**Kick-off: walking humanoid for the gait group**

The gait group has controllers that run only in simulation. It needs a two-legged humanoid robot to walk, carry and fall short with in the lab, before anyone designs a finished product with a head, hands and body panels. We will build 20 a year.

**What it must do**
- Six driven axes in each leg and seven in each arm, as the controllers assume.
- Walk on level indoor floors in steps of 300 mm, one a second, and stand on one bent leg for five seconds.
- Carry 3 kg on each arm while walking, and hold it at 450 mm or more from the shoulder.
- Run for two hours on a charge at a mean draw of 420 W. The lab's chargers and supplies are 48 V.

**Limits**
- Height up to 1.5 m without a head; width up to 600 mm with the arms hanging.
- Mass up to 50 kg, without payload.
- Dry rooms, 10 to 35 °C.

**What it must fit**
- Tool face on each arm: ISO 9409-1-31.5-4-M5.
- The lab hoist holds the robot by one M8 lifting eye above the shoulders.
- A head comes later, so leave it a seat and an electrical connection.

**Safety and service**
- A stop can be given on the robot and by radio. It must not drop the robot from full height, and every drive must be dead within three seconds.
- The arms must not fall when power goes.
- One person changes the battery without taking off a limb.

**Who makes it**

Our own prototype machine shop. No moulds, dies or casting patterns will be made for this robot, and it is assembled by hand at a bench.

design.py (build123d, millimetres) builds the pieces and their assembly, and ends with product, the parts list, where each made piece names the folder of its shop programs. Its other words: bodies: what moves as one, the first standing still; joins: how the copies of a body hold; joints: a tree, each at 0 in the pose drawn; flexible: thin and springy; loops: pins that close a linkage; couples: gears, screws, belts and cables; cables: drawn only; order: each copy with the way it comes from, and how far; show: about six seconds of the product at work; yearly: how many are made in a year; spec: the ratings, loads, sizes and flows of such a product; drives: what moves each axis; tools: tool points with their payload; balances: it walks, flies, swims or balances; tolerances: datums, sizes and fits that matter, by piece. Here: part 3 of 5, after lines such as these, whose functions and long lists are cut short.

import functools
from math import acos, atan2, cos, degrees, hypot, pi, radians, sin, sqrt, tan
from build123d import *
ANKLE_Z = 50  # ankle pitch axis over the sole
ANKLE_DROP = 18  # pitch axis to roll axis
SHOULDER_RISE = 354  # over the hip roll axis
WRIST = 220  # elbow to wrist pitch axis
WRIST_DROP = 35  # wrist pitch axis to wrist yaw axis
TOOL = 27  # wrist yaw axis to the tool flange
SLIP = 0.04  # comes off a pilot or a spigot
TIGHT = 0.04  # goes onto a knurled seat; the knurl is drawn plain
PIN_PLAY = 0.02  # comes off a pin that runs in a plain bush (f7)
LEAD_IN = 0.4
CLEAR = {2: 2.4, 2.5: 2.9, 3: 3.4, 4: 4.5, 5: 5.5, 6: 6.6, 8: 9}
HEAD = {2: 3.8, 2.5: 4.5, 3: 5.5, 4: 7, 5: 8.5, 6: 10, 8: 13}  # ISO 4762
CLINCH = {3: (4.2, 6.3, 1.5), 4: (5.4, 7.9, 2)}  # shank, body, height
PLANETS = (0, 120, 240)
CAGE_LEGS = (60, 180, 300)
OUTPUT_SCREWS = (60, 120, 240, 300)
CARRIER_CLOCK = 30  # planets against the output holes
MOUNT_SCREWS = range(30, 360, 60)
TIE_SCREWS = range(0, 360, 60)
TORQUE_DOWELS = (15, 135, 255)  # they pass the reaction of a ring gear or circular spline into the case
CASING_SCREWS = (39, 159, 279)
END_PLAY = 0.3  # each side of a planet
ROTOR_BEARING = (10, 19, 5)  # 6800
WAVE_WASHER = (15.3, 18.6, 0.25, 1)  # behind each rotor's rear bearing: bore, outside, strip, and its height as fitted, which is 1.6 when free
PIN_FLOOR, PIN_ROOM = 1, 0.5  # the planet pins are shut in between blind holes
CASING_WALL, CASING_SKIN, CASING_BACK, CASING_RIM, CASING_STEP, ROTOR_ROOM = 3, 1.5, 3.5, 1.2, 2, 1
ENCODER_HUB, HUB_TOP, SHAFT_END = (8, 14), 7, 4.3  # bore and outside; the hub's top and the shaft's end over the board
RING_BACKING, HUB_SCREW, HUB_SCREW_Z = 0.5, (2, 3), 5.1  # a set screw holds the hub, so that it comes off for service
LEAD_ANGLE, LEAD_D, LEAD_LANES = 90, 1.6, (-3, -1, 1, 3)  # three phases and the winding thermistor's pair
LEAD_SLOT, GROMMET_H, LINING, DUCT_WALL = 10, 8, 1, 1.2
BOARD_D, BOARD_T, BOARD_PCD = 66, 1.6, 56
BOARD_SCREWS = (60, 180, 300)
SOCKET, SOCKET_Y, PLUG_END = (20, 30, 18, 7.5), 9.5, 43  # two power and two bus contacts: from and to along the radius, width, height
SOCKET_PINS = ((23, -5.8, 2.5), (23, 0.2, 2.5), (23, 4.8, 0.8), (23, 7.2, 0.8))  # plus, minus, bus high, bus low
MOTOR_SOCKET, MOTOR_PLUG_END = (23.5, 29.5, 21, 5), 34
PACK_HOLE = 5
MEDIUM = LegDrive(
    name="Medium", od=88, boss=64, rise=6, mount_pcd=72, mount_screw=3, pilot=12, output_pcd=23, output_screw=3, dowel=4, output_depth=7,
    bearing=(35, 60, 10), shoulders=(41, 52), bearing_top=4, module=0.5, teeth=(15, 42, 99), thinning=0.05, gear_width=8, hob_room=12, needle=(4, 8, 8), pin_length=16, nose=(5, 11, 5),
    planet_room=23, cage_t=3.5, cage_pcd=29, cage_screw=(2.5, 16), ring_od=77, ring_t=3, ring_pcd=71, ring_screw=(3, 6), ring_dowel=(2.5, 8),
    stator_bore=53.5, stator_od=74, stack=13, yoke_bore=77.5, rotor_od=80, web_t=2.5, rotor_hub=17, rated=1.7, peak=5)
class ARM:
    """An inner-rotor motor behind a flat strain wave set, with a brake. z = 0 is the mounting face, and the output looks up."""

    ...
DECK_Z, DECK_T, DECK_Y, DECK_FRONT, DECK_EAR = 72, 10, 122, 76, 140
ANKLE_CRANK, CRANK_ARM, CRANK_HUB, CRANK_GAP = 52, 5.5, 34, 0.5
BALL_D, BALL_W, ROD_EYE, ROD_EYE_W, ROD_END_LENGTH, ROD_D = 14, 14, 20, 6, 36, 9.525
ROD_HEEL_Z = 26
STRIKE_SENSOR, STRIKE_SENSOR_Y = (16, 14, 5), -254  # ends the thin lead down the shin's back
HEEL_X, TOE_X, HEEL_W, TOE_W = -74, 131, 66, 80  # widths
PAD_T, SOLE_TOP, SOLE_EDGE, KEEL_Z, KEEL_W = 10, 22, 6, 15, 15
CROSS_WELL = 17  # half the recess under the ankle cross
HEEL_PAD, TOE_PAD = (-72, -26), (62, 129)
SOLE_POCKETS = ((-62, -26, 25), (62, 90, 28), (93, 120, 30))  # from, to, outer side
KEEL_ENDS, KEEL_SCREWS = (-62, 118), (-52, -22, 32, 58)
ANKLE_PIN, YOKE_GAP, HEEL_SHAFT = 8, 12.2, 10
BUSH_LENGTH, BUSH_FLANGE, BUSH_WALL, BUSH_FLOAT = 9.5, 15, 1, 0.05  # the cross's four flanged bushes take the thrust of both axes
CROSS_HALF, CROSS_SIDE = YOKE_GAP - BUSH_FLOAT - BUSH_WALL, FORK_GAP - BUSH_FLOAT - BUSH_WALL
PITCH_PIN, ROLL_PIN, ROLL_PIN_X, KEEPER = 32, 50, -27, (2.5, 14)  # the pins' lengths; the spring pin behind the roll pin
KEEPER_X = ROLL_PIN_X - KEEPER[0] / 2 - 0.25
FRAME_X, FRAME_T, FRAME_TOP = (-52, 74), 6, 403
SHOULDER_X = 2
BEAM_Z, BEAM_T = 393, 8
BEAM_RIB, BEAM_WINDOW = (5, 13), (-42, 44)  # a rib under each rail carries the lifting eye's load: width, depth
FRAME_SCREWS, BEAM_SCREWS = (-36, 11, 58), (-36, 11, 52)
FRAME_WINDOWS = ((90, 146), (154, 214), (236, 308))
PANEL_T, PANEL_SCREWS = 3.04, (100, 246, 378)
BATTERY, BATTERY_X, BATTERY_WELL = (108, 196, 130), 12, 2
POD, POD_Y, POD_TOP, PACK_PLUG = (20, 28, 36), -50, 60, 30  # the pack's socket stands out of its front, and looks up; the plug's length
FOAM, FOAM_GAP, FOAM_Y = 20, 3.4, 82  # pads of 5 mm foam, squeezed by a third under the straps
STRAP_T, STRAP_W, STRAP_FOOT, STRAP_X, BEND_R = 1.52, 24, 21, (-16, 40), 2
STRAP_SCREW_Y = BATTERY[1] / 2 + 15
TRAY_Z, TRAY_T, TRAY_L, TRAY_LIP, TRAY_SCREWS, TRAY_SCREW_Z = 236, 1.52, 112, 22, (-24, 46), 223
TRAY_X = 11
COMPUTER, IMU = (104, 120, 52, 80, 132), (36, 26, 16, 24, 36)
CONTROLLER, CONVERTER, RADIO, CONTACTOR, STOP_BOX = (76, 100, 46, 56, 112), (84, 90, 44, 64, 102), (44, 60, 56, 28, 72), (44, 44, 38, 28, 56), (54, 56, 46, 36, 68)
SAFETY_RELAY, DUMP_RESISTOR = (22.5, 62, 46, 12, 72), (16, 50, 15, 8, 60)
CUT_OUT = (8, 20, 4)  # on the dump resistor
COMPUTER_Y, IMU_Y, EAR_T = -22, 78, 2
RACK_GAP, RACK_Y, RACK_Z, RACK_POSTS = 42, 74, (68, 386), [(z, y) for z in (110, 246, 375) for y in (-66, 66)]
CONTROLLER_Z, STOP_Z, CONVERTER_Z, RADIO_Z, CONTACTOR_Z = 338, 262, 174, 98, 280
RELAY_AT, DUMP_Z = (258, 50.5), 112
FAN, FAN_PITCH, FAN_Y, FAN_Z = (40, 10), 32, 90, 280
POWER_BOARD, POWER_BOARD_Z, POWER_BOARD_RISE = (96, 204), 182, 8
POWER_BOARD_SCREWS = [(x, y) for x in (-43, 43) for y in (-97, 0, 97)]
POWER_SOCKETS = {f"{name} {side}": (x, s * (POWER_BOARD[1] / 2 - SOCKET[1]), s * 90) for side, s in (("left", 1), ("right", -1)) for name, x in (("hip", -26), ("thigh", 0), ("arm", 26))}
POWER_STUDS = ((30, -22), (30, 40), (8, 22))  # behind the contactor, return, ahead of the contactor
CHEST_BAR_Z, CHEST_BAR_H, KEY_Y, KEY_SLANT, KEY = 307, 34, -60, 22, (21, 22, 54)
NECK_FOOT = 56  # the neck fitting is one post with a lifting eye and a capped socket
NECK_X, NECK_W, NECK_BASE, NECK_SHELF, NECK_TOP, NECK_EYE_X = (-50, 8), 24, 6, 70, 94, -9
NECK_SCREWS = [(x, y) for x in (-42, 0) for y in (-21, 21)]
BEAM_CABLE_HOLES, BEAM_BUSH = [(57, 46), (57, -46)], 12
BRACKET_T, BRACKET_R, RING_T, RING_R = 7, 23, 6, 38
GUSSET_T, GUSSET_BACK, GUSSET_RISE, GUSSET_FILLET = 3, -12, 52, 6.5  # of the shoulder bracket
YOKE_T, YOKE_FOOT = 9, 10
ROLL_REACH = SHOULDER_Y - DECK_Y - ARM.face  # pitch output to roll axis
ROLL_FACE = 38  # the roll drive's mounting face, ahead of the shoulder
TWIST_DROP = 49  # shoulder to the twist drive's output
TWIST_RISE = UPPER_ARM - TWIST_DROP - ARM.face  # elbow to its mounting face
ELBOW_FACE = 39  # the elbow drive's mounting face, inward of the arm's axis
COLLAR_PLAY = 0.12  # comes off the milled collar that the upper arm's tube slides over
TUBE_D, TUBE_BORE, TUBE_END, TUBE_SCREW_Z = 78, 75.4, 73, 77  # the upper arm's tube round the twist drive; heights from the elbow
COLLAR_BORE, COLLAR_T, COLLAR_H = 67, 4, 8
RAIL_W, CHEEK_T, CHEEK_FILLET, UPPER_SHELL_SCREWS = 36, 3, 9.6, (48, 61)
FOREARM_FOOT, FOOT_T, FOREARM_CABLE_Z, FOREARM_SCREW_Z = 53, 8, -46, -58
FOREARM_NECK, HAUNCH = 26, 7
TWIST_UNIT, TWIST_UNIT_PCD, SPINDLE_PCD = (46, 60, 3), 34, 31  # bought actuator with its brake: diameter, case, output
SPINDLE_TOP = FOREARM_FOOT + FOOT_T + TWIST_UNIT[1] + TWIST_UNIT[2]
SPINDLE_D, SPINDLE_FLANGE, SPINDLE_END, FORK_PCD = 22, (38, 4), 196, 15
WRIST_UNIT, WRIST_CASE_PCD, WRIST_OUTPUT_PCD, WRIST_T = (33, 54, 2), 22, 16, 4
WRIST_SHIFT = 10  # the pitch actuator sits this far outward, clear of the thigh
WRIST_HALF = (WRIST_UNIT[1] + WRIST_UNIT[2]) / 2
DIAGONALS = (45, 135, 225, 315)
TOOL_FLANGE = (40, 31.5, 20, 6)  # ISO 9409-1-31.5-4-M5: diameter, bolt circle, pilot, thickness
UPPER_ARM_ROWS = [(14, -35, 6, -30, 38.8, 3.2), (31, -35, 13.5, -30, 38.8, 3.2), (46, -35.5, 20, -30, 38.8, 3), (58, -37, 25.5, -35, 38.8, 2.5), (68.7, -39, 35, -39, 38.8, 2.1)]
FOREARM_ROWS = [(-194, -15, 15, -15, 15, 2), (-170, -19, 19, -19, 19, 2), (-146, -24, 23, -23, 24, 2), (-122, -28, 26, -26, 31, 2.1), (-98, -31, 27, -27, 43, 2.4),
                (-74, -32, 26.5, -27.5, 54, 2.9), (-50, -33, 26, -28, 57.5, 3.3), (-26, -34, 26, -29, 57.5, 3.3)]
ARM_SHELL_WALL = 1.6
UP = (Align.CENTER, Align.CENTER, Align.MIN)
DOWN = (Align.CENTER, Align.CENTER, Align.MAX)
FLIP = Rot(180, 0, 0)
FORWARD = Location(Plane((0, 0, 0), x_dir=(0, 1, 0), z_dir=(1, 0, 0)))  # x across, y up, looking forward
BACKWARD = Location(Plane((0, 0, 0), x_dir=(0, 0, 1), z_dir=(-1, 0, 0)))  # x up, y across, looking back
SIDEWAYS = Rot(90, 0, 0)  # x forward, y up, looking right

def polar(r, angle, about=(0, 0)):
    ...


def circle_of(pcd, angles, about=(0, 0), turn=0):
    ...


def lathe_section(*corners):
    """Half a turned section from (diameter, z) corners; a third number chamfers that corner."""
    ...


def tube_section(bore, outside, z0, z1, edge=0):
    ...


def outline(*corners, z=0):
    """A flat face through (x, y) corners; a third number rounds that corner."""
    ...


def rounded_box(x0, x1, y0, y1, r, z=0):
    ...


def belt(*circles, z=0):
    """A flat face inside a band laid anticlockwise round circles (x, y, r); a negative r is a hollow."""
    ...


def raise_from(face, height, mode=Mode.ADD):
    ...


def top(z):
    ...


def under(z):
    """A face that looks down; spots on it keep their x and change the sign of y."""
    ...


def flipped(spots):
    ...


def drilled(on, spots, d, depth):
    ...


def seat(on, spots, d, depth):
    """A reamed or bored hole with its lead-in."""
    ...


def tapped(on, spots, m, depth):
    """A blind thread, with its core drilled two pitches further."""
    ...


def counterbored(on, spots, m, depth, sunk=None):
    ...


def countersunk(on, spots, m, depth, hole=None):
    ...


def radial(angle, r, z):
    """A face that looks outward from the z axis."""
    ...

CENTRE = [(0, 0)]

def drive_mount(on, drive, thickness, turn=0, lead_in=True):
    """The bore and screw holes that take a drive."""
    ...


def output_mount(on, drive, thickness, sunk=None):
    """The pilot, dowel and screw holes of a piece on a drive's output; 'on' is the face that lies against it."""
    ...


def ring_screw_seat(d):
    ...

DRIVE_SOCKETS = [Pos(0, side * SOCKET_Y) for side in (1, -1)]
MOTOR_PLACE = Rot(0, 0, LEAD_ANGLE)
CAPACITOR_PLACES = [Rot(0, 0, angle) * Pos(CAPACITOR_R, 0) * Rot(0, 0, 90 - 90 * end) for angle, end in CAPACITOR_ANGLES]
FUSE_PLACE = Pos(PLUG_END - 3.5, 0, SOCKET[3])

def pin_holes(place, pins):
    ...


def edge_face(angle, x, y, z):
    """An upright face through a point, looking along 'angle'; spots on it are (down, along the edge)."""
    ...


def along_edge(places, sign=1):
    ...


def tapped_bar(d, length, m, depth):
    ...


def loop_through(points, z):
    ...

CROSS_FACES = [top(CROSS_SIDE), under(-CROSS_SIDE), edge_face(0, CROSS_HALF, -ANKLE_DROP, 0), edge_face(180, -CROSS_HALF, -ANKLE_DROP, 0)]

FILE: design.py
def make_ankle_cross():
    """Pitch bore along z at the origin, roll bore along x below it."""
    half, bore = CROSS_SIDE, ANKLE_PIN + 2 * BUSH_WALL
    with BuildPart() as cross:
        raise_from(belt((0, 0, 9), (-CROSS_HALF, -9, 0), (-CROSS_HALF, -ANKLE_DROP - 7.5, 0), (CROSS_HALF, -ANKLE_DROP - 7.5, 0), (CROSS_HALF, -9, 0), z=-half), 2 * half)
        for face in CROSS_FACES:
            seat(face, CENTRE, bore, CROSS_HALF + 1)
    return cross.part


def make_keel():
    """The foot's ridge with the ankle yoke and the heel lever; x forward, y up from the floor."""
    notch, roll, (back, front) = YOKE_GAP, ANKLE_Z - ANKLE_DROP, KEEL_ENDS
    with BuildPart() as keel:
        raise_from(belt((back, KEEL_Z, 0), (front, KEEL_Z, 0), (front - 2, SOLE_TOP, 2), (22, roll, 8), (notch + 2, roll + 6, 2), (notch - 2.5, KEEL_Z + 6.5, -2.5), (2.5 - notch, KEEL_Z + 6.5, -2.5),
                        (-notch - 2, roll + 6, 2), (-32, 44.5, 8), (-ANKLE_CRANK, ANKLE_Z, 8), (-39.5, roll + 0.5, -5.5), (back + 2, SOLE_TOP, 2), z=-KEEL_W / 2), KEEL_W)
        seat(top(KEEL_W / 2), [(-ANKLE_CRANK, ANKLE_Z)], HEEL_SHAFT, KEEL_W)
        drilled(edge_face(180, -40, roll, 0), CENTRE, ANKLE_PIN, 40 + ROLL_PIN_X + ROLL_PIN + PIN_ROOM)
        drilled(top(KEEL_W / 2), [(KEEPER_X, roll)], KEEPER[0], KEEL_W)
        for x in KEEL_SCREWS:
            tapped(edge_face(-90, x, KEEL_Z, 0), CENTRE, 4, 7.5)
    return keel.part


def make_ankle_pin(length):
    return tapped_bar(ANKLE_PIN - PIN_PLAY, length, 5, 10)


def make_heel_shaft():
    """Knurled where it sits in the keel."""
    return tapped_bar(HEEL_SHAFT + TIGHT, 2 * ROD_HEEL_Z - BALL_W, 6, 13)


def make_strike_sensor():
    length, width, height = STRIKE_SENSOR
    with BuildPart() as sensor:
        raise_from(rounded_box(-length / 2, length / 2, -width / 2, width / 2, 2), height)
    return sensor.part


def make_sole():
    heel, toe = HEEL_W / 2 - 22, TOE_W / 2 - 24
    with BuildPart() as sole:
        raise_from(belt((HEEL_X + 22, -heel, 22), (8, -329, -300), (TOE_X - 24, -toe, 24), (TOE_X - 24, toe, 24), (8, 329, -300), (HEEL_X + 22, heel, 22), z=PAD_T), SOLE_TOP - PAD_T)
        fillet(sole.faces().sort_by(Axis.Z)[-1].edges(), SOLE_EDGE)
        raise_from(rounded_box(KEEL_ENDS[0] - 5, KEEL_ENDS[1] + 5, -KEEL_W / 2 - 0.05, KEEL_W / 2 + 0.05, 5, KEEL_Z), SOLE_TOP, Mode.SUBTRACT)
        raise_from(rounded_box(-CROSS_WELL, CROSS_WELL, -CROSS_WELL, CROSS_WELL, 5, KEEL_Z), SOLE_TOP, Mode.SUBTRACT)
        for s in (1, -1):
            raise_from(rounded_box(HEEL_PAD[1] + 4, TOE_PAD[0] - 4, s * 35 - 14, s * 35 + 14, 6, PAD_T), 3, Mode.SUBTRACT)
            for x0, x1, reach in SOLE_POCKETS:
                raise_from(rounded_box(x0, x1, *sorted((s * 10.5, s * reach)), 5, PAD_T), SOLE_TOP - PAD_T - 3, Mode.SUBTRACT)
        countersunk(under(PAD_T), [(x, 0) for x in KEEL_SCREWS], 4, KEEL_Z - PAD_T)
    return sole.part

def sole_pad(ends, width, back, front):
    with BuildPart() as pad:
        raise_from(outline((ends[0], -width / 2, back), (ends[1], -width / 2, front), (ends[1], width / 2, front), (ends[0], width / 2, back)), PAD_T)
    return pad.part


def make_heel_pad():
    return sole_pad(HEEL_PAD, HEEL_W - 6, 20, 6)


def make_toe_pad():
    return sole_pad(TOE_PAD, TOE_W - 10, 6, 22)


# ================================================================ torso
def make_right_side_frame():
    """x forward, y up from the roll axis, z outward."""
    (back, front), shoulder = FRAME_X, (SHOULDER_X, SHOULDER_RISE)
    with BuildPart() as frame:
        raise_from(outline((back, DECK_Z - 3, 2), (front, DECK_Z - 3, 2), (front, FRAME_TOP, 14), (back, FRAME_TOP, 4)), FRAME_T)
        for low, high in FRAME_WINDOWS:
            raise_from(rounded_box(back + 12, front - 12, low, high, 9), FRAME_T, Mode.SUBTRACT)
        raise_from(rounded_box(front - 29, front - 10, SHOULDER_RISE - 30, SHOULDER_RISE + 30, 8), FRAME_T, Mode.SUBTRACT)
        drive_mount(Pos(*shoulder, FRAME_T), ARM, FRAME_T)
        countersunk(top(FRAME_T), [(x, DECK_Z + DECK_T / 2) for x in FRAME_SCREWS], 4, FRAME_T)
        countersunk(top(FRAME_T), [(x, BEAM_Z + BEAM_T / 2) for x in BEAM_SCREWS], 4, FRAME_T)
        countersunk(top(FRAME_T), [(x, TRAY_SCREW_Z) for x in TRAY_SCREWS], 4, FRAME_T)
        tapped(edge_face(180, back, 0, FRAME_T / 2), along_edge(PANEL_SCREWS, -1), 3, 8)
        tapped(edge_face(0, front, CHEST_BAR_Z, FRAME_T / 2), along_edge((-10, 10)), 3, 8)
    return frame.part


def make_left_side_frame():
    with BuildPart() as frame:
        add(mirror(make_right_side_frame(), Plane.XY, mode=Mode.PRIVATE))
    return frame.part


def make_shoulder_beam():
    (rib, depth), (back, front) = BEAM_RIB, BEAM_WINDOW
    with BuildPart() as beam:
        raise_from(rounded_box(FRAME_X[0], FRAME_X[1] - 6, -DECK_Y, DECK_Y, 2), BEAM_T)
        for x in (FRAME_X[0], front):
            raise_from(rounded_box(x, x + rib, -DECK_Y, DECK_Y, 2), -depth)
        for s in (1, -1):
            raise_from(rounded_box(back, front, s * 70 - 38, s * 70 + 38, 10), BEAM_T, Mode.SUBTRACT)
            tapped(edge_face(s * 90, 0, s * DECK_Y, BEAM_T / 2), along_edge(BEAM_SCREWS, -s), 4, 11)
        raise_from(rounded_box(12, front, -24, 24, 10), BEAM_T, Mode.SUBTRACT)
        raise_from(rounded_box(-36, -6, -14, 14, 8), BEAM_T, Mode.SUBTRACT)
        drilled(top(BEAM_T), BEAM_CABLE_HOLES, BEAM_BUSH, BEAM_T)
        drilled(top(BEAM_T), NECK_SCREWS, 4, BEAM_T)
    return beam.part


def make_neck_post():
    """Stands on z = 0; the head will sit on its shelf, where the lifting eye is now."""
    back, front = NECK_X
    side = outline((back, NECK_BASE), (front, NECK_BASE), (front - 14, 30, 14), (front, NECK_SHELF - 16, 6), (front, NECK_SHELF, 3), (back + 20, NECK_SHELF, 6), (back + 20, NECK_TOP, 5), (back, NECK_TOP, 8))
    with BuildPart() as post:
        raise_from(rounded_box(back, front, -NECK_FOOT / 2, NECK_FOOT / 2, 6), NECK_BASE)
        extrude(SIDEWAYS * side, amount=NECK_W / 2, both=True)
        extrude(SIDEWAYS * rounded_box(back + 9, front - 24, 18, 50, 6), amount=NECK_W / 2, both=True, mode=Mode.SUBTRACT)
        drilled(top(NECK_BASE), NECK_SCREWS, CLEAR[4], NECK_BASE)
        tapped(top(NECK_SHELF), [(NECK_EYE_X, 0)], 8, 14)
    return post.part


def make_lifting_eye():
    """DIN 580 M8."""
    with BuildPart() as eye:
        revolve(lathe_section((0, -13), (8, -13, 1), (8, 0), (20, 0), (18, 6), (0, 6)), Axis.Z)
        with Locations(Pos(0, 0, 18.5) * SIDEWAYS):
            Torus(14, 4)
    return eye.part


def make_head_socket():
    """The capped socket that waits for the head; it sits in the neck post's window."""
    with BuildPart() as socket:
        raise_from(rounded_box(NECK_X[0] + 9.03, NECK_X[1] - 24.03, 18.03, 36, 6, -NECK_W / 2 - 4), NECK_W + 8)
    return socket.part


def folded(path, thickness, width):
    """A strip along the (across, up) corners of its lower face, as long as 'width' along x."""
    points = [Vector(*p) for p in path]
    ways = [(b - a).normalized() for a, b in zip(points, points[1:])]
    lefts = [Vector(-w.Y, w.X) * thickness for w in ways]
    turns = [a.cross(b).Z > 0 for a, b in zip(ways, ways[1:])]
    lower = [(p.X, p.Y, BEND_R + thickness * left) for p, left in zip(points[1:], turns)]
    upper = [(*list(p + a + b)[:2], BEND_R + thickness * (not left)) for p, a, b, left in zip(points[1:], lefts, lefts[1:], turns)]
    face = outline(path[0], *lower, path[-1], list(points[-1] + lefts[-1])[:2], *upper[::-1], list(points[0] + lefts[0])[:2])
    extrude(FORWARD * face, amount=width / 2, both=True)


STRAP_HALF, STRAP_RISE = BATTERY[1] / 2 + 0.5, BATTERY[2] - BATTERY_WELL + FOAM_GAP
STRAP_PATH = [(-STRAP_HALF - STRAP_FOOT, 0), (-STRAP_HALF, 0), (-STRAP_HALF, STRAP_RISE), (STRAP_HALF, STRAP_RISE), (STRAP_HALF, 0), (STRAP_HALF + STRAP_FOOT, 0)]


def make_battery_strap():
    with BuildPart() as strap:
        folded(STRAP_PATH, STRAP_T, STRAP_W)
        drilled(top(STRAP_T), [(0, STRAP_SCREW_Y), (0, -STRAP_SCREW_Y)], CLEAR[4], STRAP_T)
    return strap.part


def make_foam_pad():
    """As fitted."""
    with BuildPart() as pad:
        Box(FOAM, FOAM, FOAM_GAP + 0.3, align=DOWN)
    return pad.part


def case_screws(case, x=0, y=0):
    return [(x + a * case[3] / 2, y + b * case[4] / 2) for a in (1, -1) for b in (1, -1)]


TRAY_HOLES = case_screws(COMPUTER, 0, COMPUTER_Y) + case_screws(IMU, 0, IMU_Y)
TRAY_HALF = DECK_Y - TRAY_T
TRAY_PATH = [(-TRAY_HALF, -TRAY_LIP), (-TRAY_HALF, 0), (TRAY_HALF, 0), (TRAY_HALF, -TRAY_LIP)]
TRAY_WINDOW = (-30, 30, COMPUTER_Y - 45, COMPUTER_Y + 45, 8)


def make_tray():
    with BuildPart() as tray:
        folded(TRAY_PATH, TRAY_T, TRAY_L)
        drilled(top(TRAY_T), TRAY_HOLES, CLINCH[3][0], TRAY_T)
        raise_from(rounded_box(*TRAY_WINDOW), TRAY_T, Mode.SUBTRACT)
        for s in (1, -1):
            drilled(edge_face(s * 90, 0, s * DECK_Y, TRAY_SCREW_Z - TRAY_Z), along_edge([x - TRAY_X for x in TRAY_SCREWS], -s), CLINCH[4][0], TRAY_T)
    return tray.part


def make_clinch_nut(m):
    shank, body, height = CLINCH[m]
    with BuildPart() as nut:
        revolve(lathe_section((m, -0.9), (shank, -0.9), (shank, 0), (body, 0), (body, height), (m, height)), Axis.Z)
    return nut.part


def fan_screws(y):
    return [(FAN_Z + a * FAN_PITCH / 2, y + a * FAN_PITCH / 2) for a in (1, -1)]


PANEL_FIXINGS = [(z, s * (DECK_Y + FRAME_T / 2)) for z in PANEL_SCREWS for s in (1, -1)]
POWER_BOARD_POSTS = [(POWER_BOARD_Z + x, y) for x, y in POWER_BOARD_SCREWS]
PANEL_THREADS = POWER_BOARD_POSTS + case_screws(CONTACTOR, CONTACTOR_Z) + case_screws(DUMP_RESISTOR, DUMP_Z) + fan_screws(FAN_Y) + fan_screws(-FAN_Y)
RACK_CASES = {"Motion controller": (CONTROLLER, CONTROLLER_Z), "Stop station": (STOP_BOX, STOP_Z), "Converter": (CONVERTER, CONVERTER_Z), "Stop radio": (RADIO, RADIO_Z)}
RACK_THREADS = [p for case, z in RACK_CASES.values() for p in case_screws(case, z)] + [(RELAY_AT[0] + y, RELAY_AT[1] + x) for x, y in case_screws(SAFETY_RELAY)]


def make_back_panel():
    """x up from the roll axis, y across."""
    half = DECK_Y + FRAME_T + 2
    with BuildPart() as panel:
        raise_from(rounded_box(DECK_Z + DECK_T + 6, FRAME_TOP - 12, -half, half, 6), PANEL_T)
        for s in (1, -1):
            raise_from(rounded_box(146, 218, s * 61 - 55, s * 61 + 55, 8), PANEL_T, Mode.SUBTRACT)
            raise_from(rounded_box(308, 367, s * 61 - 55, s * 61 + 55, 8), PANEL_T, Mode.SUBTRACT)
            raise_from(rounded_box(98, 132, s * 97 - 21, s * 97 + 21, 8), PANEL_T, Mode.SUBTRACT)
            raise_from(rounded_box(98, 132, s * 47 - 9, s * 47 + 9, 8), PANEL_T, Mode.SUBTRACT)
            raise_from(rounded_box(232, 254, s * 97 - 21, s * 97 + 21, 8), PANEL_T, Mode.SUBTRACT)
            raise_from(rounded_box(256, 300, s * 51 - 14, s * 51 + 14, 8), PANEL_T, Mode.SUBTRACT)
        raise_from(rounded_box(232, 252, -48, 48, 8), PANEL_T, Mode.SUBTRACT)
        drilled(top(PANEL_T), [(FAN_Z, FAN_Y), (FAN_Z, -FAN_Y)], FAN[0] - 5, PANEL_T)
        drilled(top(PANEL_T), PANEL_FIXINGS, CLEAR[3], PANEL_T)
        drilled(top(PANEL_T), PANEL_THREADS, 3, PANEL_T)
        drilled(top(PANEL_T), RACK_POSTS, CLINCH[4][0], PANEL_T)
    return panel.part


def make_rack_plate():
    with BuildPart() as plate:
        raise_from(rounded_box(*RACK_Z, -RACK_Y, RACK_Y, 8), PANEL_T)
        for (length, width, *_), z in RACK_CASES.values():
            raise_from(rounded_box(z - length / 2 + 4, z + length / 2 - 4, 4 - width / 2, width / 2 - 4, 8), PANEL_T, Mode.SUBTRACT)
        raise_from(rounded_box(256, 298, -66, -42, 8), PANEL_T, Mode.SUBTRACT)
        raise_from(rounded_box(RELAY_AT[0] - 27, RELAY_AT[0] + 27, RELAY_AT[1] - 8, RELAY_AT[1] + 8, 6), PANEL_T, Mode.SUBTRACT)
        for s in (1, -1):
            raise_from(rounded_box(76, 102, s * 55 - 12, s * 55 + 12, 8), PANEL_T, Mode.SUBTRACT)
        drilled(top(PANEL_T), RACK_POSTS, CLEAR[4], PANEL_T)
        drilled(top(PANEL_T), RACK_THREADS, 3, PANEL_T)
    return plate.part


def make_standoff(m, length, stud):
    """Hexagon standoff, stud down and thread up."""
    with BuildPart() as standoff:
        with BuildSketch():
            RegularPolygon(HEAD[m] / 2, 6, major_radius=False)
        extrude(amount=length)
        Cylinder(m / 2, stud, align=DOWN)
        drilled(top(length), CENTRE, m, 1.5 * m + 1)
    return standoff.part


CHEST_BAR_SCREWS = [(s * (DECK_Y + FRAME_T / 2), z) for s in (1, -1) for z in (-10, 10)]
KEY_SCREWS = [(KEY_Y - 21, 0), (KEY_Y + 21, 0)]


def make_chest_bar():
    half = DECK_Y + FRAME_T + 2
    with BuildPart() as bar:
        raise_from(rounded_box(-half, half, -CHEST_BAR_H / 2, CHEST_BAR_H / 2, 4), PANEL_T)
        for y in (10, 75):
            raise_from(rounded_box(y - 26, y + 26, -8, 8, 6), PANEL_T, Mode.SUBTRACT)
        drilled(top(PANEL_T), [(KEY_Y, 0)], 16, PANEL_T)
        drilled(top(PANEL_T), CHEST_BAR_SCREWS, CLEAR[3], PANEL_T)
        drilled(top(PANEL_T), KEY_SCREWS, 3, PANEL_T)
    return bar.part


KEY_MOUTH = Pos(0, -3, 15) * Rot(KEY_SLANT, 0, 0)


def make_key_socket():
    """XT90 panel socket in its slanted holder; its two contacts share the pack's plus lead."""
    with BuildPart() as socket:
        with Locations(KEY_MOUTH):
            Box(KEY[0] + 4, KEY[1], 24, align=DOWN)
            Box(KEY[0] - 2, 10, 9, align=DOWN, mode=Mode.SUBTRACT)
        split(bisect_by=Plane.XY)
        raise_from(rounded_box(-26, 26, -13, 13, 4), 3)
        drilled(top(3), [(x - KEY_Y, y) for x, y in KEY_SCREWS], CLEAR[3], 3)
    return socket.part


def make_key_plug():
    with BuildPart() as plug:
        for z, size in ((0, 0), (KEY[2] * 0.6, 0), (KEY[2], 4)):
            with BuildSketch(Plane.XY.offset(z)):
                RectangleRounded(KEY[0] - size, KEY[1] - 2 * size, 4)
        loft(ruled=True)
        Box(KEY[0] - 2 + SLIP, 10, 8, align=DOWN)
    return plug.part


def electronics_case(case, fins=0):
    """A bought case with two screw ears."""
    length, width, height, _, ears = case
    with BuildPart() as box:
        raise_from(rounded_box(-length / 2, length / 2, -width / 2, width / 2, 4), height)
        chamfer(box.faces().sort_by(Axis.Z)[-1].edges(), 1.5)
        raise_from(rounded_box(-length / 2 + 1, length / 2 - 1, -ears / 2 - 4, ears / 2 + 4, 3), EAR_T)
        drilled(top(EAR_T), case_screws(case), CLEAR[3], EAR_T)
        if fins:
            with Locations((0, 0, height)):
                with GridLocations((length - 8) / fins, 0, fins, 1):
                    Box(0.55 * (length - 8) / fins, width + 2, 10, align=DOWN, mode=Mode.SUBTRACT)
    return box.part


def make_dump_resistor():
    """Its thermal cut-out lies on the case, in series with the winding."""
    with BuildPart() as resistor:
        add(electronics_case(DUMP_RESISTOR))
        raise_from(rounded_box(-CUT_OUT[0] / 2, CUT_OUT[0] / 2, -CUT_OUT[1] / 2, CUT_OUT[1] / 2, 2, DUMP_RESISTOR[2]), CUT_OUT[2])
    return resistor.part


def make_stop_button():
    with BuildPart() as button:
        revolve(lathe_section((0, 0), (26, 0), (26, 10), (18, 10), (18, 18), (38, 20), (38, 27, 3), (0, 30)), Axis.Z)
    return button.part


def make_service_port():
    """The controller's round network socket, with its gland nut and screw cap."""
    with BuildPart() as port:
        raise_from(outline(*circle_of(22, TIE_SCREWS)), 6)
        revolve(lathe_section((0, 6), (16, 6), (16, 16, 1), (12, 16), (12, 20), (15, 20), (15, 30, 2), (0, 30)), Axis.Z)
    return port.part


def make_antenna():
    """An elbow and a rubber rod that stands up along x."""
    with BuildPart() as antenna:
        Cylinder(4, 26, align=UP)
        with Locations(edge_face(0, -14, 0, 28)):
            Cone(7, 5, 72, align=UP)
    return antenna.part


PACK_SOCKET = Pos((BATTERY[0] + POD[0]) / 2, POD_Y, POD_TOP)


def make_battery():
    with BuildPart() as pack:
        raise_from(rounded_box(-BATTERY[0] / 2, BATTERY[0] / 2, -BATTERY[1] / 2, BATTERY[1] / 2, 7), BATTERY[2])
        chamfer(pack.faces().sort_by(Axis.Z)[-1].edges(), 2.5)
        for z in (BATTERY[2] / 3, 2 * BATTERY[2] / 3):
            raise_from(rounded_box(-70, 70, -110, 110, 2, z) - rounded_box(1 - BATTERY[0] / 2, BATTERY[0] / 2 - 1, 1 - BATTERY[1] / 2, BATTERY[1] / 2 - 1, 6, z), 1.5, Mode.SUBTRACT)
        raise_from(rounded_box(BATTERY[0] / 2 - 4, BATTERY[0] / 2 + POD[0], POD_Y - POD[1] / 2, POD_Y + POD[1] / 2, 3, POD_TOP), -POD[2])
        with Locations(PACK_SOCKET):
            Box(10, KEY[0] - 2, 9, align=DOWN, mode=Mode.SUBTRACT)
    return pack.part


def make_battery_plug():
    with BuildPart() as plug:
        raise_from(rounded_box(-5.5, 5.5, -KEY[0] / 2, KEY[0] / 2, 2), PACK_PLUG)
        Box(10, KEY[0] - 2, 8, align=DOWN)
    return plug.part


def make_fan():
    size, depth = FAN
    with BuildPart() as fan:
        raise_from(rounded_box(-size / 2, size / 2, -size / 2, size / 2, 3), depth)
        revolve(tube_section(18, size - 2, 0, depth), Axis.Z, mode=Mode.SUBTRACT)
        for k in range(7):
            with Locations(Rot(0, 0, k * 360 / 7) * Pos(14, 0, depth / 2) * Rot(40, 0, 0)):
                Box(11, 7, 0.8)
        drilled(top(depth), [(a * FAN_PITCH / 2, b * FAN_PITCH / 2) for a in (1, -1) for b in (1, -1)], CLEAR[3], depth)
    return fan.part


def socket_place(x, y, angle):
    return Pos(x, y) * Rot(0, 0, angle)


def make_power_board():
    length, width = POWER_BOARD
    with BuildPart() as board:
        raise_from(rounded_box(-length / 2, length / 2, -width / 2, width / 2, 3), BOARD_T)
        drilled(top(BOARD_T), POWER_BOARD_SCREWS, 3.2, BOARD_T)
        drilled(top(BOARD_T), POWER_STUDS, PACK_HOLE, BOARD_T)
        for place in POWER_SOCKETS.values():
            pin_holes(socket_place(*place), SOCKET_PINS)
    return board.part


# ================================================================ arm
SHOULDER_FACE = Rot(0, 0, 90) * FLIP


def make_shoulder_bracket():
    """z = 0 lies on the pitch output; the ring that holds the roll drive looks forward, and two gussets brace it."""
    half, r = BRACKET_R + 1, GUSSET_FILLET
    ring = belt((0, ROLL_REACH, RING_R), (-half, 0, 0), (half, 0, 0))
    side = outline((-half + 10, 0), (-half + 10, BRACKET_T), (GUSSET_BACK + 1, BRACKET_T, r), (ROLL_FACE, GUSSET_RISE, r), (ROLL_FACE, GUSSET_RISE + 3), (ROLL_FACE + 1, GUSSET_RISE + 3), (ROLL_FACE + 1, 0))
    with BuildPart() as bracket:
        extrude(SIDEWAYS * side, amount=half, both=True)
        extrude(Pos(ROLL_FACE + 1, 0, 0) * FORWARD * rounded_box(GUSSET_T - half, half - GUSSET_T, BRACKET_T, ROLL_REACH, r), amount=ROLL_FACE + half, dir=(-1, 0, 0), mode=Mode.SUBTRACT)
        raise_from(outline((-half, -half, 10), (ROLL_FACE, -half), (ROLL_FACE, half), (-half, half, 10)), BRACKET_T)
        extrude(Pos(ROLL_FACE, 0, 0) * FORWARD * ring, amount=RING_T, dir=(1, 0, 0))
        extrude(Pos(ROLL_FACE, 0, 0) * FORWARD * rounded_box(-17, 17, 14, ROLL_REACH - RING_R - 4, 7), amount=RING_T, dir=(1, 0, 0), mode=Mode.SUBTRACT)
        output_mount(SHOULDER_FACE, ARM, BRACKET_T)
        drive_mount(Pos(ROLL_FACE + RING_T, 0, ROLL_REACH) * FORWARD, ARM, RING_T)
    return bracket.part


def twist_face():
    return Pos(0, -TWIST_DROP, -ROLL_FACE - ARM.face) * SIDEWAYS


def make_twist_bracket():
    """z = 0 lies on the roll output, y is up; its foot stands on the twist output."""
    r, reach, shelf = BRACKET_R, ROLL_FACE + ARM.face, YOKE_FOOT - TWIST_DROP
    with BuildPart() as bracket:
        raise_from(belt((0, 0, r + 1), (-r, shelf, 0), (-r, -TWIST_DROP, 0), (r, -TWIST_DROP, 0), (r, shelf, 0)), YOKE_T)
        extrude(twist_face() * belt((0, 0, r), (r, reach, 0), (-r, reach, 0)), amount=YOKE_FOOT, dir=(0, 1, 0))
        output_mount(under(0), ARM, YOKE_T, 4)
        drilled(top(YOKE_T), CENTRE, ARM.pilot - 2, YOKE_T)
        output_mount(twist_face(), ARM, YOKE_FOOT, 4)
        drilled(twist_face(), CENTRE, ARM.pilot - 2, YOKE_FOOT)
    return bracket.part


def make_upper_arm_tube():
    """The twist drive hangs in it from the flange; z is up from the elbow, and the window for its plugs looks along x."""
    high, board = TWIST_RISE + RING_T, TWIST_RISE + ARM.board
    with BuildPart() as tube:
        revolve(lathe_section((TUBE_BORE, TUBE_END, 0.3), (TUBE_D, TUBE_END), (TUBE_D, high, 1), (ARM.boss, high), (ARM.boss, TWIST_RISE, LEAD_IN), (TUBE_BORE, TWIST_RISE)), Axis.Z)
        counterbored(top(high), circle_of(ARM.mount_pcd, ARM.mount_angles), ARM.mount_screw, RING_T)
        half = SOCKET_Y + SOCKET[2] / 2 + 2
        extrude(FORWARD * rounded_box(-half, half, board - 1.5, board + SOCKET[3] + 1.5, 3.5), amount=TUBE_D, dir=(1, 0, 0), mode=Mode.SUBTRACT)
        for angle in TIE_SCREWS:
            drilled(radial(angle, TUBE_D / 2, TUBE_SCREW_Z), CENTRE, CLEAR[3], 2)
    return tube.part


def collar_face():
    return Pos(0, TUBE_END, -ELBOW_FACE) * Rot(-90, 0, 0)


def make_upper_arm():
    """z = 0 is the elbow drive's mounting face, y is up. Two cheeks brace the rail against the collar that the tube is screwed to."""
    half, side, low = RAIL_W / 2, ELBOW_FACE + RING_T, TUBE_END - COLLAR_T
    cheek = outline((RING_R + 1, 0), (RING_R + 1, -6), (low - 2, -ELBOW_FACE - COLLAR_BORE / 2), (low, -ELBOW_FACE - COLLAR_BORE / 2), (low, 0))
    with BuildPart() as arm:
        extrude(FORWARD * cheek, amount=half, both=True)
        raise_from(rounded_box(CHEEK_T - half, half - CHEEK_T, 0, low, CHEEK_FILLET), -2 * ELBOW_FACE, Mode.SUBTRACT)
        raise_from(belt((0, 0, RING_R), (half + 30, 49, -30), (half, low, 0), (-half, low, 0), (-half - 30, 49, -30)), RING_T)
        extrude(collar_face() * belt((0, 0, TUBE_D / 2), (-half, -side, 0), (half, -side, 0)), amount=COLLAR_T, dir=(0, -1, 0))
        add(collar_face() * Solid.revolve(tube_section(0, TUBE_BORE - COLLAR_PLAY, 0, COLLAR_H), 360, Axis.Z))
        drilled(collar_face() * top(COLLAR_H), CENTRE, COLLAR_BORE, COLLAR_H + COLLAR_T)
        for angle in MOUNT_SCREWS:
            drilled(collar_face() * radial(angle + 30, TUBE_BORE / 2, TUBE_SCREW_Z - TUBE_END), CENTRE, 3, 5)
        drive_mount(top(RING_T), ARM, RING_T)
        countersunk(top(RING_T), [(0, y) for y in UPPER_SHELL_SCREWS], 3, RING_T)
    return arm.part


def forearm_face():
    return Pos(0, -FOREARM_FOOT - FOOT_T, -ELBOW_FACE - ARM.face) * SIDEWAYS


def make_forearm_bracket():
    """z = 0 lies on the elbow output, y is up; the twist actuator hangs under its foot."""
    r, reach, low, neck = TWIST_UNIT[0] / 2, ELBOW_FACE + ARM.face, -FOREARM_FOOT - FOOT_T, FOREARM_NECK / 2
    with BuildPart() as bracket:
        raise_from(belt((0, 0, BRACKET_R + 1), (-neck - 30, -42, -30), (-neck, low, 0), (neck, low, 0), (neck + 30, -42, -30)), BRACKET_T)
        extrude(forearm_face() * belt((0, 0, r), (neck, reach - HAUNCH, 0), (neck, reach, 0), (-neck, reach, 0), (-neck, reach - HAUNCH, 0)), amount=FOOT_T, dir=(0, 1, 0))
        raise_from(outline((-neck, -FOREARM_FOOT), (neck, -FOREARM_FOOT), (neck, HAUNCH - FOREARM_FOOT), (-neck, HAUNCH - FOREARM_FOOT)), -HAUNCH)
        output_mount(under(0), ARM, BRACKET_T, 4)
        seat(forearm_face(), CENTRE, 20, FOOT_T)
        drilled(forearm_face(), circle_of(TWIST_UNIT_PCD, DIAGONALS), CLEAR[3], FOOT_T)
        for angle in (0, 180):
            tapped(forearm_face() * radial(angle, r, low - FOREARM_SCREW_Z), CENTRE, 3, 7)
    return bracket.part


def arm_body(rows, wall=0):
    """A skin along z; y looks toward the torso."""
    sections = []
    for k, (z, x0, x1, y0, y1, n) in enumerate(rows):
        bulge = [[abs(v) ** (2 / n) * (1 if v > 0 else -1) for v in (round(cos(j * pi / 10), 9), round(sin(j * pi / 10), 9))] for j in range(20)]
        points = [((x0 + x1) / 2 + ((x1 - x0) / 2 - wall) * u, (y0 + y1) / 2 + ((y1 - y0) / 2 - wall) * v) for u, v in bulge]
        sections.append(loop_through(points, z + (k == len(rows) - 1 and wall) - (k == 0 and wall)))
    return Solid.make_loft(sections)


def elbow_room():
    return Solid.make_cylinder(RING_R + 1, 160, Plane((0, -80, 0), z_dir=(0, 1, 0)))


def rail_face():
    return Pos(0, ELBOW_FACE, 0) * Rot(-90, 0, 0)


@functools.cache
def make_right_upper_arm_shell():
    """It goes on from outside, over the cheeks; two posts reach between them to the rail."""
    spots, gap = [(0, -z) for z in UPPER_SHELL_SCREWS], RAIL_W / 2 + 0.4
    posts = [Solid.make_cylinder(4, 2 * ELBOW_FACE, Plane(rail_face() * Pos(*p) * FLIP)) for p in spots]
    with BuildPart() as shell:
        add(arm_body(UPPER_ARM_ROWS))
        add(arm_body(UPPER_ARM_ROWS, ARM_SHELL_WALL).cut(*posts), mode=Mode.SUBTRACT)
        raise_from(outline((-gap, 10), (gap, 10), (gap, 50), (-gap, 50)), TUBE_END, Mode.SUBTRACT)
        raise_from(outline((-gap, -50), (gap, -50), (gap, 10), (-gap, 10), z=TUBE_END - COLLAR_T - 5), 6, Mode.SUBTRACT)
        add([Solid.make_cylinder(4, ELBOW_FACE - 9, Plane(rail_face() * Pos(*p) * FLIP)) for p in spots])
        add(elbow_room(), mode=Mode.SUBTRACT)
        drilled(rail_face(), spots, 4, 6.5)
    return shell.part


@functools.cache
def make_right_forearm_shell():
    r, level = TWIST_UNIT[0] / 2, FOREARM_SCREW_Z
    pads = [Solid.make_cylinder(5, 12, Plane(radial(angle, r + 0.1, level))) for angle in (0, 180)]
    scoop = outline((-10, -10), (10, -40, 20), (40, -66), (40, -10))
    with BuildPart() as shell:
        add(arm_body(FOREARM_ROWS))
        add(arm_body(FOREARM_ROWS, ARM_SHELL_WALL).cut(*pads), mode=Mode.SUBTRACT)
        add(elbow_room(), mode=Mode.SUBTRACT)
        extrude(SIDEWAYS * scoop, amount=70, both=True, mode=Mode.SUBTRACT)
        extrude(Pos(0, -40, 0) * SIDEWAYS * rounded_box(-3.5, 3.5, FOREARM_CABLE_Z - 3.5, -20, 3.4), amount=20, dir=(0, 1, 0), mode=Mode.SUBTRACT)
        for angle in (0, 180):
            counterbored(radial(angle, r + 14, level), CENTRE, 3, 14, 12)
    return shell.part


def make_left_upper_arm_shell():
    with BuildPart() as shell:
        add(mirror(make_right_upper_arm_shell(), Plane.XZ, mode=Mode.PRIVATE))
    return shell.part


def make_left_forearm_shell():
    with BuildPart() as shell:
        add(mirror(make_right_forearm_shell(), Plane.XZ, mode=Mode.PRIVATE))
    return shell.part


def actuator_case(unit, pcd, m, pilot, bore):
    """A bought rotary actuator, standing on its back at z = 0."""
    d, length, _ = unit
    with BuildPart() as case:
        revolve(lathe_section((bore, -1.5), (pilot - SLIP, -1.5, 0.3), (pilot - SLIP, 0), (d, 0, 0.6), (d, length, 0.6), (0.75 * d, length), (0.75 * d, length - 5), (bore, length - 5)), Axis.Z)
        drilled(under(0), circle_of(pcd, DIAGONALS), m, 2.5 * m)
    return case.part


def actuator_output(unit, pcd, m, bore):
    d, length, rise = unit
    with BuildPart() as output:
        revolve(lathe_section((bore, length - 4.9), (0.75 * d - 0.2, length - 4.9), (0.75 * d - 0.2, length + 0.4), (pcd + 2.5 * m, length + 0.4), (pcd + 2.5 * m, length + rise),
                              (10 - SLIP, length + rise), (10 - SLIP, length + rise + 1.5, 0.3), (bore, length + rise + 1.5)), Axis.Z)
        drilled(top(length + rise), circle_of(pcd, DIAGONALS), m, 2 * m + 0.5)
    return output.part


def make_forearm_spindle():
    """z = 0 lies on the twist actuator's output."""
    length, (flange, t) = SPINDLE_END - SPINDLE_TOP, SPINDLE_FLANGE
    with BuildPart() as spindle:
        revolve(lathe_section((10, 0, LEAD_IN), (flange, 0), (flange, t, LEAD_IN), (SPINDLE_D, t), (SPINDLE_D, length),
                              (9 - SLIP, length), (9 - SLIP, length + 2, 0.3), (6, length + 2), (6, length - 16), (10, length - 16)), Axis.Z)
        drilled(top(t), circle_of(SPINDLE_PCD, DIAGONALS), CLEAR[3], t)
        tapped(top(length), circle_of(FORK_PCD + 1, DIAGONALS), 2.5, 7)
    return spindle.part


def wrist_holes(on, pcd, pilot):
    drilled(on, CENTRE, pilot, WRIST_T)
    countersunk(on, circle_of(pcd, DIAGONALS), 2.5, WRIST_T)


def make_wrist_fork():
    """The pitch axis is y; the actuator's back lies on its cheek."""
    rise, cheek = WRIST - SPINDLE_END, -WRIST_HALF - WRIST_SHIFT - WRIST_T
    with BuildPart() as fork:
        raise_from(belt((0, 0, 13), (-13, cheek, 0), (13, cheek, 0), z=rise), -WRIST_T)
        extrude(Pos(0, cheek, 0) * SIDEWAYS * belt((0, 0, 15), (13, rise - WRIST_T, 0), (-13, rise - WRIST_T, 0)), amount=WRIST_T, dir=(0, 1, 0))
        wrist_holes(Pos(0, cheek, 0) * SIDEWAYS, WRIST_CASE_PCD, 12)
        drilled(top(rise), CENTRE, 9, WRIST_T)
        drilled(top(rise), circle_of(FORK_PCD + 1, DIAGONALS), CLEAR[2.5], WRIST_T)
    return fork.part


def make_wrist_link():
    """From the pitch output, round the corner, to the yaw actuator's back."""
    out, side, low = WRIST_HALF + WRIST_T, WRIST_HALF - WRIST_SHIFT + WRIST_T, -26
    with BuildPart() as link:
        extrude(Pos(0, side, 0) * SIDEWAYS * belt((0, 0, 13), (-out, -10, 0), (-out, low, 0), (-WRIST_HALF, low, 0), (3.6 - WRIST_HALF, low + 2.5, -3.5), (-8, -16, 4)), amount=WRIST_T, dir=(0, -1, 0))
        extrude(Pos(-out, 0, 0) * FORWARD * belt((0, -WRIST_DROP, 15), (side, low, 0), (side, -10, 0), (side - WRIST_T, -10, 0)), amount=WRIST_T, dir=(1, 0, 0))
        wrist_holes(Pos(0, side, 0) * Rot(-90, 0, 0), WRIST_OUTPUT_PCD, 10)
        wrist_holes(Pos(-out, 0, -WRIST_DROP) * BACKWARD, WRIST_CASE_PCD, 12)
    return link.part


def make_tool_flange():
    """The yaw axis is x; the tool face is ISO 9409-1-31.5-4-M5."""
    d, pcd, pilot, t = TOOL_FLANGE
    with BuildPart() as flange:
        raise_from(belt((0, 0, d / 2), (WRIST_HALF + WRIST_T, -13, 0), (WRIST_HALF + WRIST_T, 13, 0), z=-TOOL), t)
        extrude(Pos(WRIST_HALF, 0, 0) * FORWARD * belt((0, 0, 13), (-13, t - TOOL, 0), (13, t - TOOL, 0)), amount=WRIST_T, dir=(1, 0, 0))
        wrist_holes(Pos(WRIST_HALF + WRIST_T, 0, 0) * FORWARD, WRIST_OUTPUT_PCD, 10)
        seat(under(-TOOL), CENTRE, pilot, t)
        drilled(under(-TOOL), circle_of(pcd, DIAGONALS), 5, t)
        drilled(under(-TOOL), [(-pcd / 2, 0)], 5, t - 2)
    return flange.part


def make_insert():
    with BuildPart() as insert:
        revolve(tube_section(3, 4, -4, 0), Axis.Z)
    return insert.part


def make_power_lamp():
    with BuildPart() as lamp:
        revolve(lathe_section((0, 0), (5.8, 0), (5.8, 1), (5, 1), (5, 8.6, 1.4), (0, 8.6)), Axis.Z)
    return lamp.part


# ================================================================ building it: places, bodies, joins and order
PLACES, BODIES, JOINS, JOINTS, COUPLES, LOOPS, DRIVES, CABLES, TOOLS = {}, {"torso": []}, [], [], [], [], [], [], []
SCREWS = {}
SCREW_KINDS = {"Cap": "ISO4762", "Sunk": "ISO10642", "Button": "ISO7380", "Set": "ISO4026"}


def spot(at, x=0, y=0, z=0):
    return [round(v, 3) for v in (at * Pos(x, y, z)).position]


def way(at, x=0, y=0, z=1):
    return [round(v, 6) for v in (at * Pos(x, y, z)).position - at.position]


def fit(piece, at, body, on=None, by=None):
    """Places one copy on a body, joined to the copy 'on' if one is named."""
    PLACES.setdefault(piece, []).append(at)
    copy = f"{piece}-{len(PLACES[piece])}"
    BODIES.setdefault(body, []).append(copy)
    if on:
        JOINS.append([copy, on, by])
    return copy


def put(copies, at, z=1, travel=70):
    """A step of the order: the copies come along the z axis of 'at'."""
    return {"put": [copies] if isinstance(copies, str) else list(copies), "from": way(at, z=z), "travel": travel}


def screws(kind, m, length, on, spots, body):
    """The step that drives screws into the face 'on'."""
    piece = f"{kind} screw M{m}x{length}"
    SCREWS[piece] = (kind, m, length)
    return put([fit(piece, on * Pos(x, y), body) for x, y in spots], on, travel=length + 2)


def bearing(name, at, housing, shaft):
    """Both rings of a bearing; housing and shaft are (body, copy, join)."""
    return [fit(f"{name} outer ring", at, *housing), fit(f"{name} inner ring", at, *shaft)]

def hinge(name, on, moves, at, span=None, z=1):
    JOINTS.append({"name": name, "type": "hinge", "on": on, "moves": moves, "at": spot(at), "axis": way(at, z=z), **({"range": span} if span else {})})


def cable(d, *points, finish="black rubber"):
    """Each point is (body, frame, place in it, heading in it)."""
    CABLES.append({"d": d, "finish": finish, "through": [[body, spot(at, *p), way(at, *Vector(*heading).normalized())] for body, at, p, heading in points]})


def drive_electronics(d, at, case, cover):
    """Pillars, board, motor plug and cover at the back of any drive. Gives the steps, and the two sockets for the harness."""
    posts, face = circle_of(BOARD_PCD, BOARD_SCREWS), at * top(d.board)
    board = fit("Drive board", at * top(d.board - BOARD_T), case)
    sockets, motor = [fit("Drive socket", face * place, case, board, "solder") for place in DRIVE_SOCKETS], fit("Motor socket", face * MOTOR_PLACE, case, board, "solder")
    capacitors = [fit("Bulk capacitor", face * place, case, board, "solder") for place in CAPACITOR_PLACES]
    pillars = [fit(f"Pillar M3x{d.back - d.board:g}", at * Pos(x, y) * under(d.back) * Rot(0, 0, 30), case) for x, y in posts]
    return [put(pillars, at, -1, 20), {"group": board, "steps": [{"put": [board]}, put([*sockets, motor, *capacitors], at, 1, 10)]}, put("@" + board, at, -1, 20),
            put(fit("Motor plug", face * MOTOR_PLACE, case, motor, "press"), at * MOTOR_PLACE * Rot(0, 90, 0), 1, 6), put(fit(cover, at, case), at, -1, 60),
            screws("Sunk", 3, 10, at * under(d.end), flipped(posts), case)], sockets


def encoders(d, at, spin, carrier, rotor, shaft, out):
    """The output's stem in its guide, and the rotor's ring, whose set screw is started on the bench and tightened from the side; in an arm drive it bears on the shaft's flat."""
    hub, tip = spin * top(d.board), d.flat - SLIP if d is ARM else (ENCODER_HUB[0] - SLIP) / 2
    ring = fit("Encoder ring", hub, rotor)
    return [put(fit("Stem guide 2.5", spin * top(d.shaft_end), rotor, shaft, "press"), at, -1, 10), put(fit(f"{d.name} encoder stem", carrier, out), at, -1, 90),
            {"group": ring, "steps": [{"put": [ring]}, screws("Set", *HUB_SCREW, hub * radial(0, tip + HUB_SCREW[1], HUB_SCREW_Z), CENTRE, rotor)]}, put("@" + ring, at, -1, 10)]


def sliding_bearing(at, case, shaft):
    """A rotor's rear bearing: it is pressed on the shaft before the rotor goes in, and its housing later slides over it with a wave washer. Gives the step and the washer."""
    return put(bearing("Bearing 10", at, (case,), (*shaft, "press")), at, -1, 15), fit("Wave washer", at * top(-WAVE_WASHER[3]), case)


def leg_drive(d, joint, at, turn, case, out, sense, finish=""):
    """Builds a leg drive on the bench. Its output stands at 'turn' against its case; sense is 1 if the joint turns it about +z."""
    n, rotor, carrier = d.name, f"{joint} rotor", at * Rot(0, 0, turn)
    spin = at * Rot(0, 0, d.ratio * (turn + CARRIER_CLOCK) + 180 / d.sun_teeth)
    flange, output = fit(f"{n} flange", at, case), fit(f"{n} output", carrier, out)
    dowels = [fit("Dowel {}x{}".format(*d.ring_dowel), at * Pos(x, y, d.flange_back - d.ring_t), case, flange, "press") for x, y in circle_of(d.ring_pcd, TORQUE_DOWELS)]
    steps = [{"put": [flange]}, put(dowels, at, -1, 15), put(bearing(f"Roller bearing {d.bearing[0]}", at * top(d.bearing_back), (case,), (out,)), at, -1), put(output, at)]
    sun, ring = fit(f"{n} sun shaft", spin, rotor), fit(f"{n} ring gear", at, case)
    pins, planets = [], []
    for k, angle in enumerate(PLANETS, 1):
        place = carrier * Rot(0, 0, angle + CARRIER_CLOCK) * Pos(d.orbit, 0)
        rolled = place * Rot(0, 0, -(turn + CARRIER_CLOCK) * d.ring_teeth / d.planet_teeth) * top(d.gear_back)
        body = f"{joint} planet {k}"
        pins.append(fit(f"Pivot pin {d.needle[0]}x{d.pin_length}", place * top(d.pin_start), out))
        gear = fit(f"{n} planet", rolled, body)
        needle = fit(f"Needle bearing {d.needle[0]}", rolled * top((d.gear_width - d.needle[2]) / 2), body, gear, "press")
        steps.append({"group": gear, "steps": [{"put": [gear]}, put(needle, at, 1, 15)]})
        planets.append(gear)
        hinge(body, out, body, place)
        COUPLES.append({"follows": body, "drive": joint, "ratio": -sense * d.ring_teeth / d.planet_teeth, "between": [gear, ring]})
    hinge(rotor, out, rotor, at)
    COUPLES.append({"follows": rotor, "drive": f"{joint} planet 1", "ratio": -d.planet_teeth / d.sun_teeth, "between": [sun, planets[0]]})
    stator = fit(f"{n} stator", at, case, ring, "glue")
    disc = fit(f"{n} rotor disc", spin, rotor, sun, "press")
    magnets = fit(f"{n} rotor", spin, rotor, disc, "glue")
    casing, lead = fit(f"{n} casing{finish}", at, case), at * MOTOR_PLACE
    slot = lead * Pos((d.room + CASING_SKIN) / 2, 0, d.slot_floor)
    grommet = fit("Lead grommet", slot, case, casing, "glue")
    cap = [put(fit("Grommet cap", slot * top(GROMMET_H), case), lead * Rot(0, 90, 0), 1, 6)] if d is MEDIUM else []
    rear, washer = sliding_bearing(at * top(d.wall_front - ROTOR_BEARING[2]), case, (rotor, sun))
    electronics, sockets = drive_electronics(d, at, case, f"{n} cover{finish}")
    steps += [put(bearing(f"Bearing {d.nose[0]}", at * top(d.gear_front + END_PLAY + 0.5), (out, output, "press"), (rotor,)), at, -1, 20),
              put(pins, at, -1, 20), *[put("@" + gear, at, -1, 30) for gear in planets], put(fit(f"{n} planet cage", carrier, out), at, -1, 30),
              screws("Cap", *d.cage_screw, carrier * under(d.cage_back), flipped(circle_of(d.cage_pcd, CAGE_LEGS, turn=CARRIER_CLOCK)), out),
              put(ring, at, -1, 40), screws("Cap", *d.ring_screw, at * top(ring_screw_seat(d)), circle_of(d.ring_pcd, TIE_SCREWS), case), put(stator, at, -1, 30),
              {"group": rotor, "steps": [{"put": [disc]}, put(sun, at, -1, 45), rear, put(magnets, at, 1, 30)]}, put("@" + rotor, at, -1, 45),
              {"group": casing, "steps": [{"put": [casing]}, put([grommet, washer], at, 1, 50)]}, put("@" + casing, at, -1, 50),
              *[screws("Sunk", 3, 8, at * radial(angle, d.od / 2, d.radial_z), CENTRE, case) for angle in CASING_SCREWS],
              *cap, *encoders(d, at, spin, carrier, rotor, sun, out), *electronics]
    r, high, level = d.lead_r, d.slot_floor + 4 + LEAD_D / 2, d.board + MOTOR_SOCKET[3] / 2
    for y in LEAD_LANES:
        cable(LEAD_D, (case, lead, (d.stator_od / 2 - 1.5, y, high - 0.6), (1, 0, 0.1)), (case, lead, (d.room / 2, y, high + 1), (1, 0, 0)), (case, lead, (r, y, high - 2), (0, 0, -1)),
              (case, lead, (r, y, level + 6.5), (0, 0, -1)), (case, lead, (r - 6.5, y, level), (-1, 0, 0)), (case, lead, (MOTOR_PLUG_END, y, level), (-1, 0, 0)), finish="white rubber" if y == LEAD_LANES[-1] else "red rubber")
    return {"group": f"{joint} drive", "steps": steps}, [stator, magnets], output, sockets


def arm_drive(joint, at, turn, case, out, sense):
    """Builds an arm drive on the bench."""
    d, rotor, carrier = ARM, f"{joint} rotor", at * Rot(0, 0, turn)
    housing, output = fit("Arm housing", at, case), fit("Arm output", carrier, out)
    shaft, motor_housing, plate = fit("Arm rotor shaft", at, rotor), fit("Arm motor housing", at, case), fit("Arm bearing plate", at, case)
    cup, cam = fit("Flexspline", carrier, out), fit("Wave generator", at, rotor, shaft, "press")
    stator, magnets = fit("Arm stator", at, case, motor_housing, "glue"), fit("Arm rotor", at * top(d.stack_back), rotor, shaft, "glue")
    hinge(rotor, case, rotor, at)
    COUPLES.append({"follows": rotor, "drive": joint, "ratio": -sense * d.ratio, "between": [cam, cup], "unit": True})
    front = put(bearing("Bearing 10", at * top(d.wall_back), (case, motor_housing, "press"), (rotor, shaft, "press")), at, -1, 35)
    rear, washer = sliding_bearing(at * top(d.stack_back - 1 - ROTOR_BEARING[2]), case, (rotor, shaft))
    motor = [{"put": [motor_housing]}, put(stator, at, -1, 30), front,
             {"group": rotor, "steps": [{"put": [shaft]}, rear, put(magnets, at, -1, 40)]}, put("@" + rotor, at, -1, 45), put(cam, at, 1, 10)]
    electronics, sockets = drive_electronics(d, at, case, "Arm cover")
    dowels = [fit("Dowel {}x{}".format(*d.spline_dowel), at * Pos(x, y, d.dowel_back), case, housing, "press") for x, y in circle_of(d.spline_pcd, TORQUE_DOWELS)]
    steps = [{"put": [housing]}, put(dowels, at, -1, 30), put(bearing("Roller bearing 30", at * top(d.bearing_back), (case,), (out,)), at, -1, 40), put(output, at, 1, 20),
             put(fit("Arm clamp disc", carrier, out), at, -1, 30), put(fit("Arm spacer ring", at, case), at, -1, 30), put(cup, at, -1, 30),
             screws("Cap", 4, 12, carrier * under(d.cup_front - d.cup_floor), circle_of(d.cup_pcd, d.cup_screws), out), put(fit("Circular spline", at, case), at, -1, 20),
             {"group": f"{joint} motor", "steps": motor}, put(f"@{joint} motor", at, -1, 20), screws("Cap", 3, d.tie_length, at * under(d.tie_seat), circle_of(d.spline_pcd, d.tie_angles), case),
             {"group": plate, "steps": [{"put": [plate]}, put(washer, at, 1, 10)]}, put("@" + plate, at, -1, 30),
             put(fit("Lead sleeve", at * Pos(*polar(d.lead_r, LEAD_ANGLE), d.back), case, plate, "press"), at, -1, 10),
             screws("Cap", *d.plate_screw, at * under(d.back), circle_of(d.plate_pcd, d.plate_screws), case),
             put([fit("Brake body", at, case), fit("Brake hub", at * top(d.back - d.brake_h + 1), rotor)], at, -1, 20),
             screws("Cap", 2.5, 12, at * under(d.back - d.brake_h + 3), circle_of(d.brake_pcd, d.brake_screws), case),
             *encoders(d, at, at, carrier, rotor, shaft, out), *electronics]
    lead, into = at * MOTOR_PLACE, ((MOTOR_SOCKET[1] + MOTOR_PLUG_END) / 2, d.board + MOTOR_SOCKET[3])
    for (x, y), lane in zip(circle_of(1.5, (270, 180, 0, 90), (d.lead_r, 0)), LEAD_LANES):
        cable(1, (case, lead, (x, y, d.plate_front + 1.2), (0, 0, -1)), (case, lead, (x, y, d.back - 1), (0, 0, -1)), (case, lead, (d.lead_r + 5, lane * 0.7, d.back - 7.5), (1, lane / 6, -0.5)),
              (case, lead, (into[0], lane, into[1]), (0, 0, -1)), finish="white rubber" if lane == LEAD_LANES[-1] else "red rubber")
    for y in (-6, 6):
        cable(1, (case, lead, (sqrt(d.brake_d**2 / 4 - y**2), y, d.back - 7), (1, 0, 0)), (case, lead, (into[0], y, into[1]), (0, 0, -1)), finish="blue rubber")
    return {"group": f"{joint} drive", "steps": steps}, [stator, magnets], output, sockets


def mounted_drive(d, joint, at, face, case, out, axis, grip, finish="", plugs=("Drive plug", "Drive plug"), travel=20, plugged_last=False, fuse=None):
    """A drive whose case is at 'at', and whose output lies against 'face'; axis: the way it turns for a rising joint; fuse: the side and the amps of a fused plug.
    Gives the steps that bench-build it and screw its case on, the step that screws its output on, and its motor."""
    flange = face * FLIP
    seen = at.inverse() * flange
    turn = degrees(atan2(*way(seen, x=1, z=0)[1::-1]))
    sense = round(Vector(axis).dot(Vector(way(at))))
    group, motor, output, sockets = arm_drive(joint, at, turn, case, out, sense) if d is ARM else leg_drive(d, joint, at, turn, case, out, sense, finish)
    plate = RING_T if d is ARM else d.rise
    head = "Button" if d is MEDIUM else "Cap"  # a calf rod passes over an ankle drive's screws
    steps = [group, put("@" + group["group"], at, -1, travel), screws(head, d.mount_screw, 8 if d is ARM else plate + 4, at * top(plate - d.mount_screw - 0.2), circle_of(d.mount_pcd, d.mount_angles), case)]
    group["steps"].append(put(fit(f"Dowel {d.dowel}x{2 * d.dowel}", flange * Pos(-d.output_pcd / 2, 0, -d.dowel), out, output, "press"), at, 1, 10))
    plugging = steps if plugged_last else group["steps"]
    for side, piece, place, socket in zip((1, -1), plugs, DRIVE_SOCKETS, sockets):
        place, fused = at * top(d.board) * place, fuse and fuse[0] == side
        plug = fit("Fused plug" if fused else piece, place, case, socket, "press")
        if fused:
            plugging.append({"group": plug, "steps": [{"put": [plug]}, put(fit(f"Fuse {fuse[1]} A", place * FUSE_PLACE, case, plug, "press"), at, 1, 5)]})
        plugging.append(put("@" + plug if fused else plug, at * Rot(0, 90, 0), 1, 18))
    length = max(n for n in (8, 10, 12, 16, 20) if n - grip <= d.output_depth - 0.5)
    return steps, screws("Cap", d.output_screw, length, flange * top(grip), circle_of(d.output_pcd, OUTPUT_SCREWS), out), motor


def driven(joint, motor, rated, peak, speed, **more):
    DRIVES.append({"joint": joint, "by": motor, "rated": round(rated, 1), "peak": round(peak, 1), "speed": speed, **more})
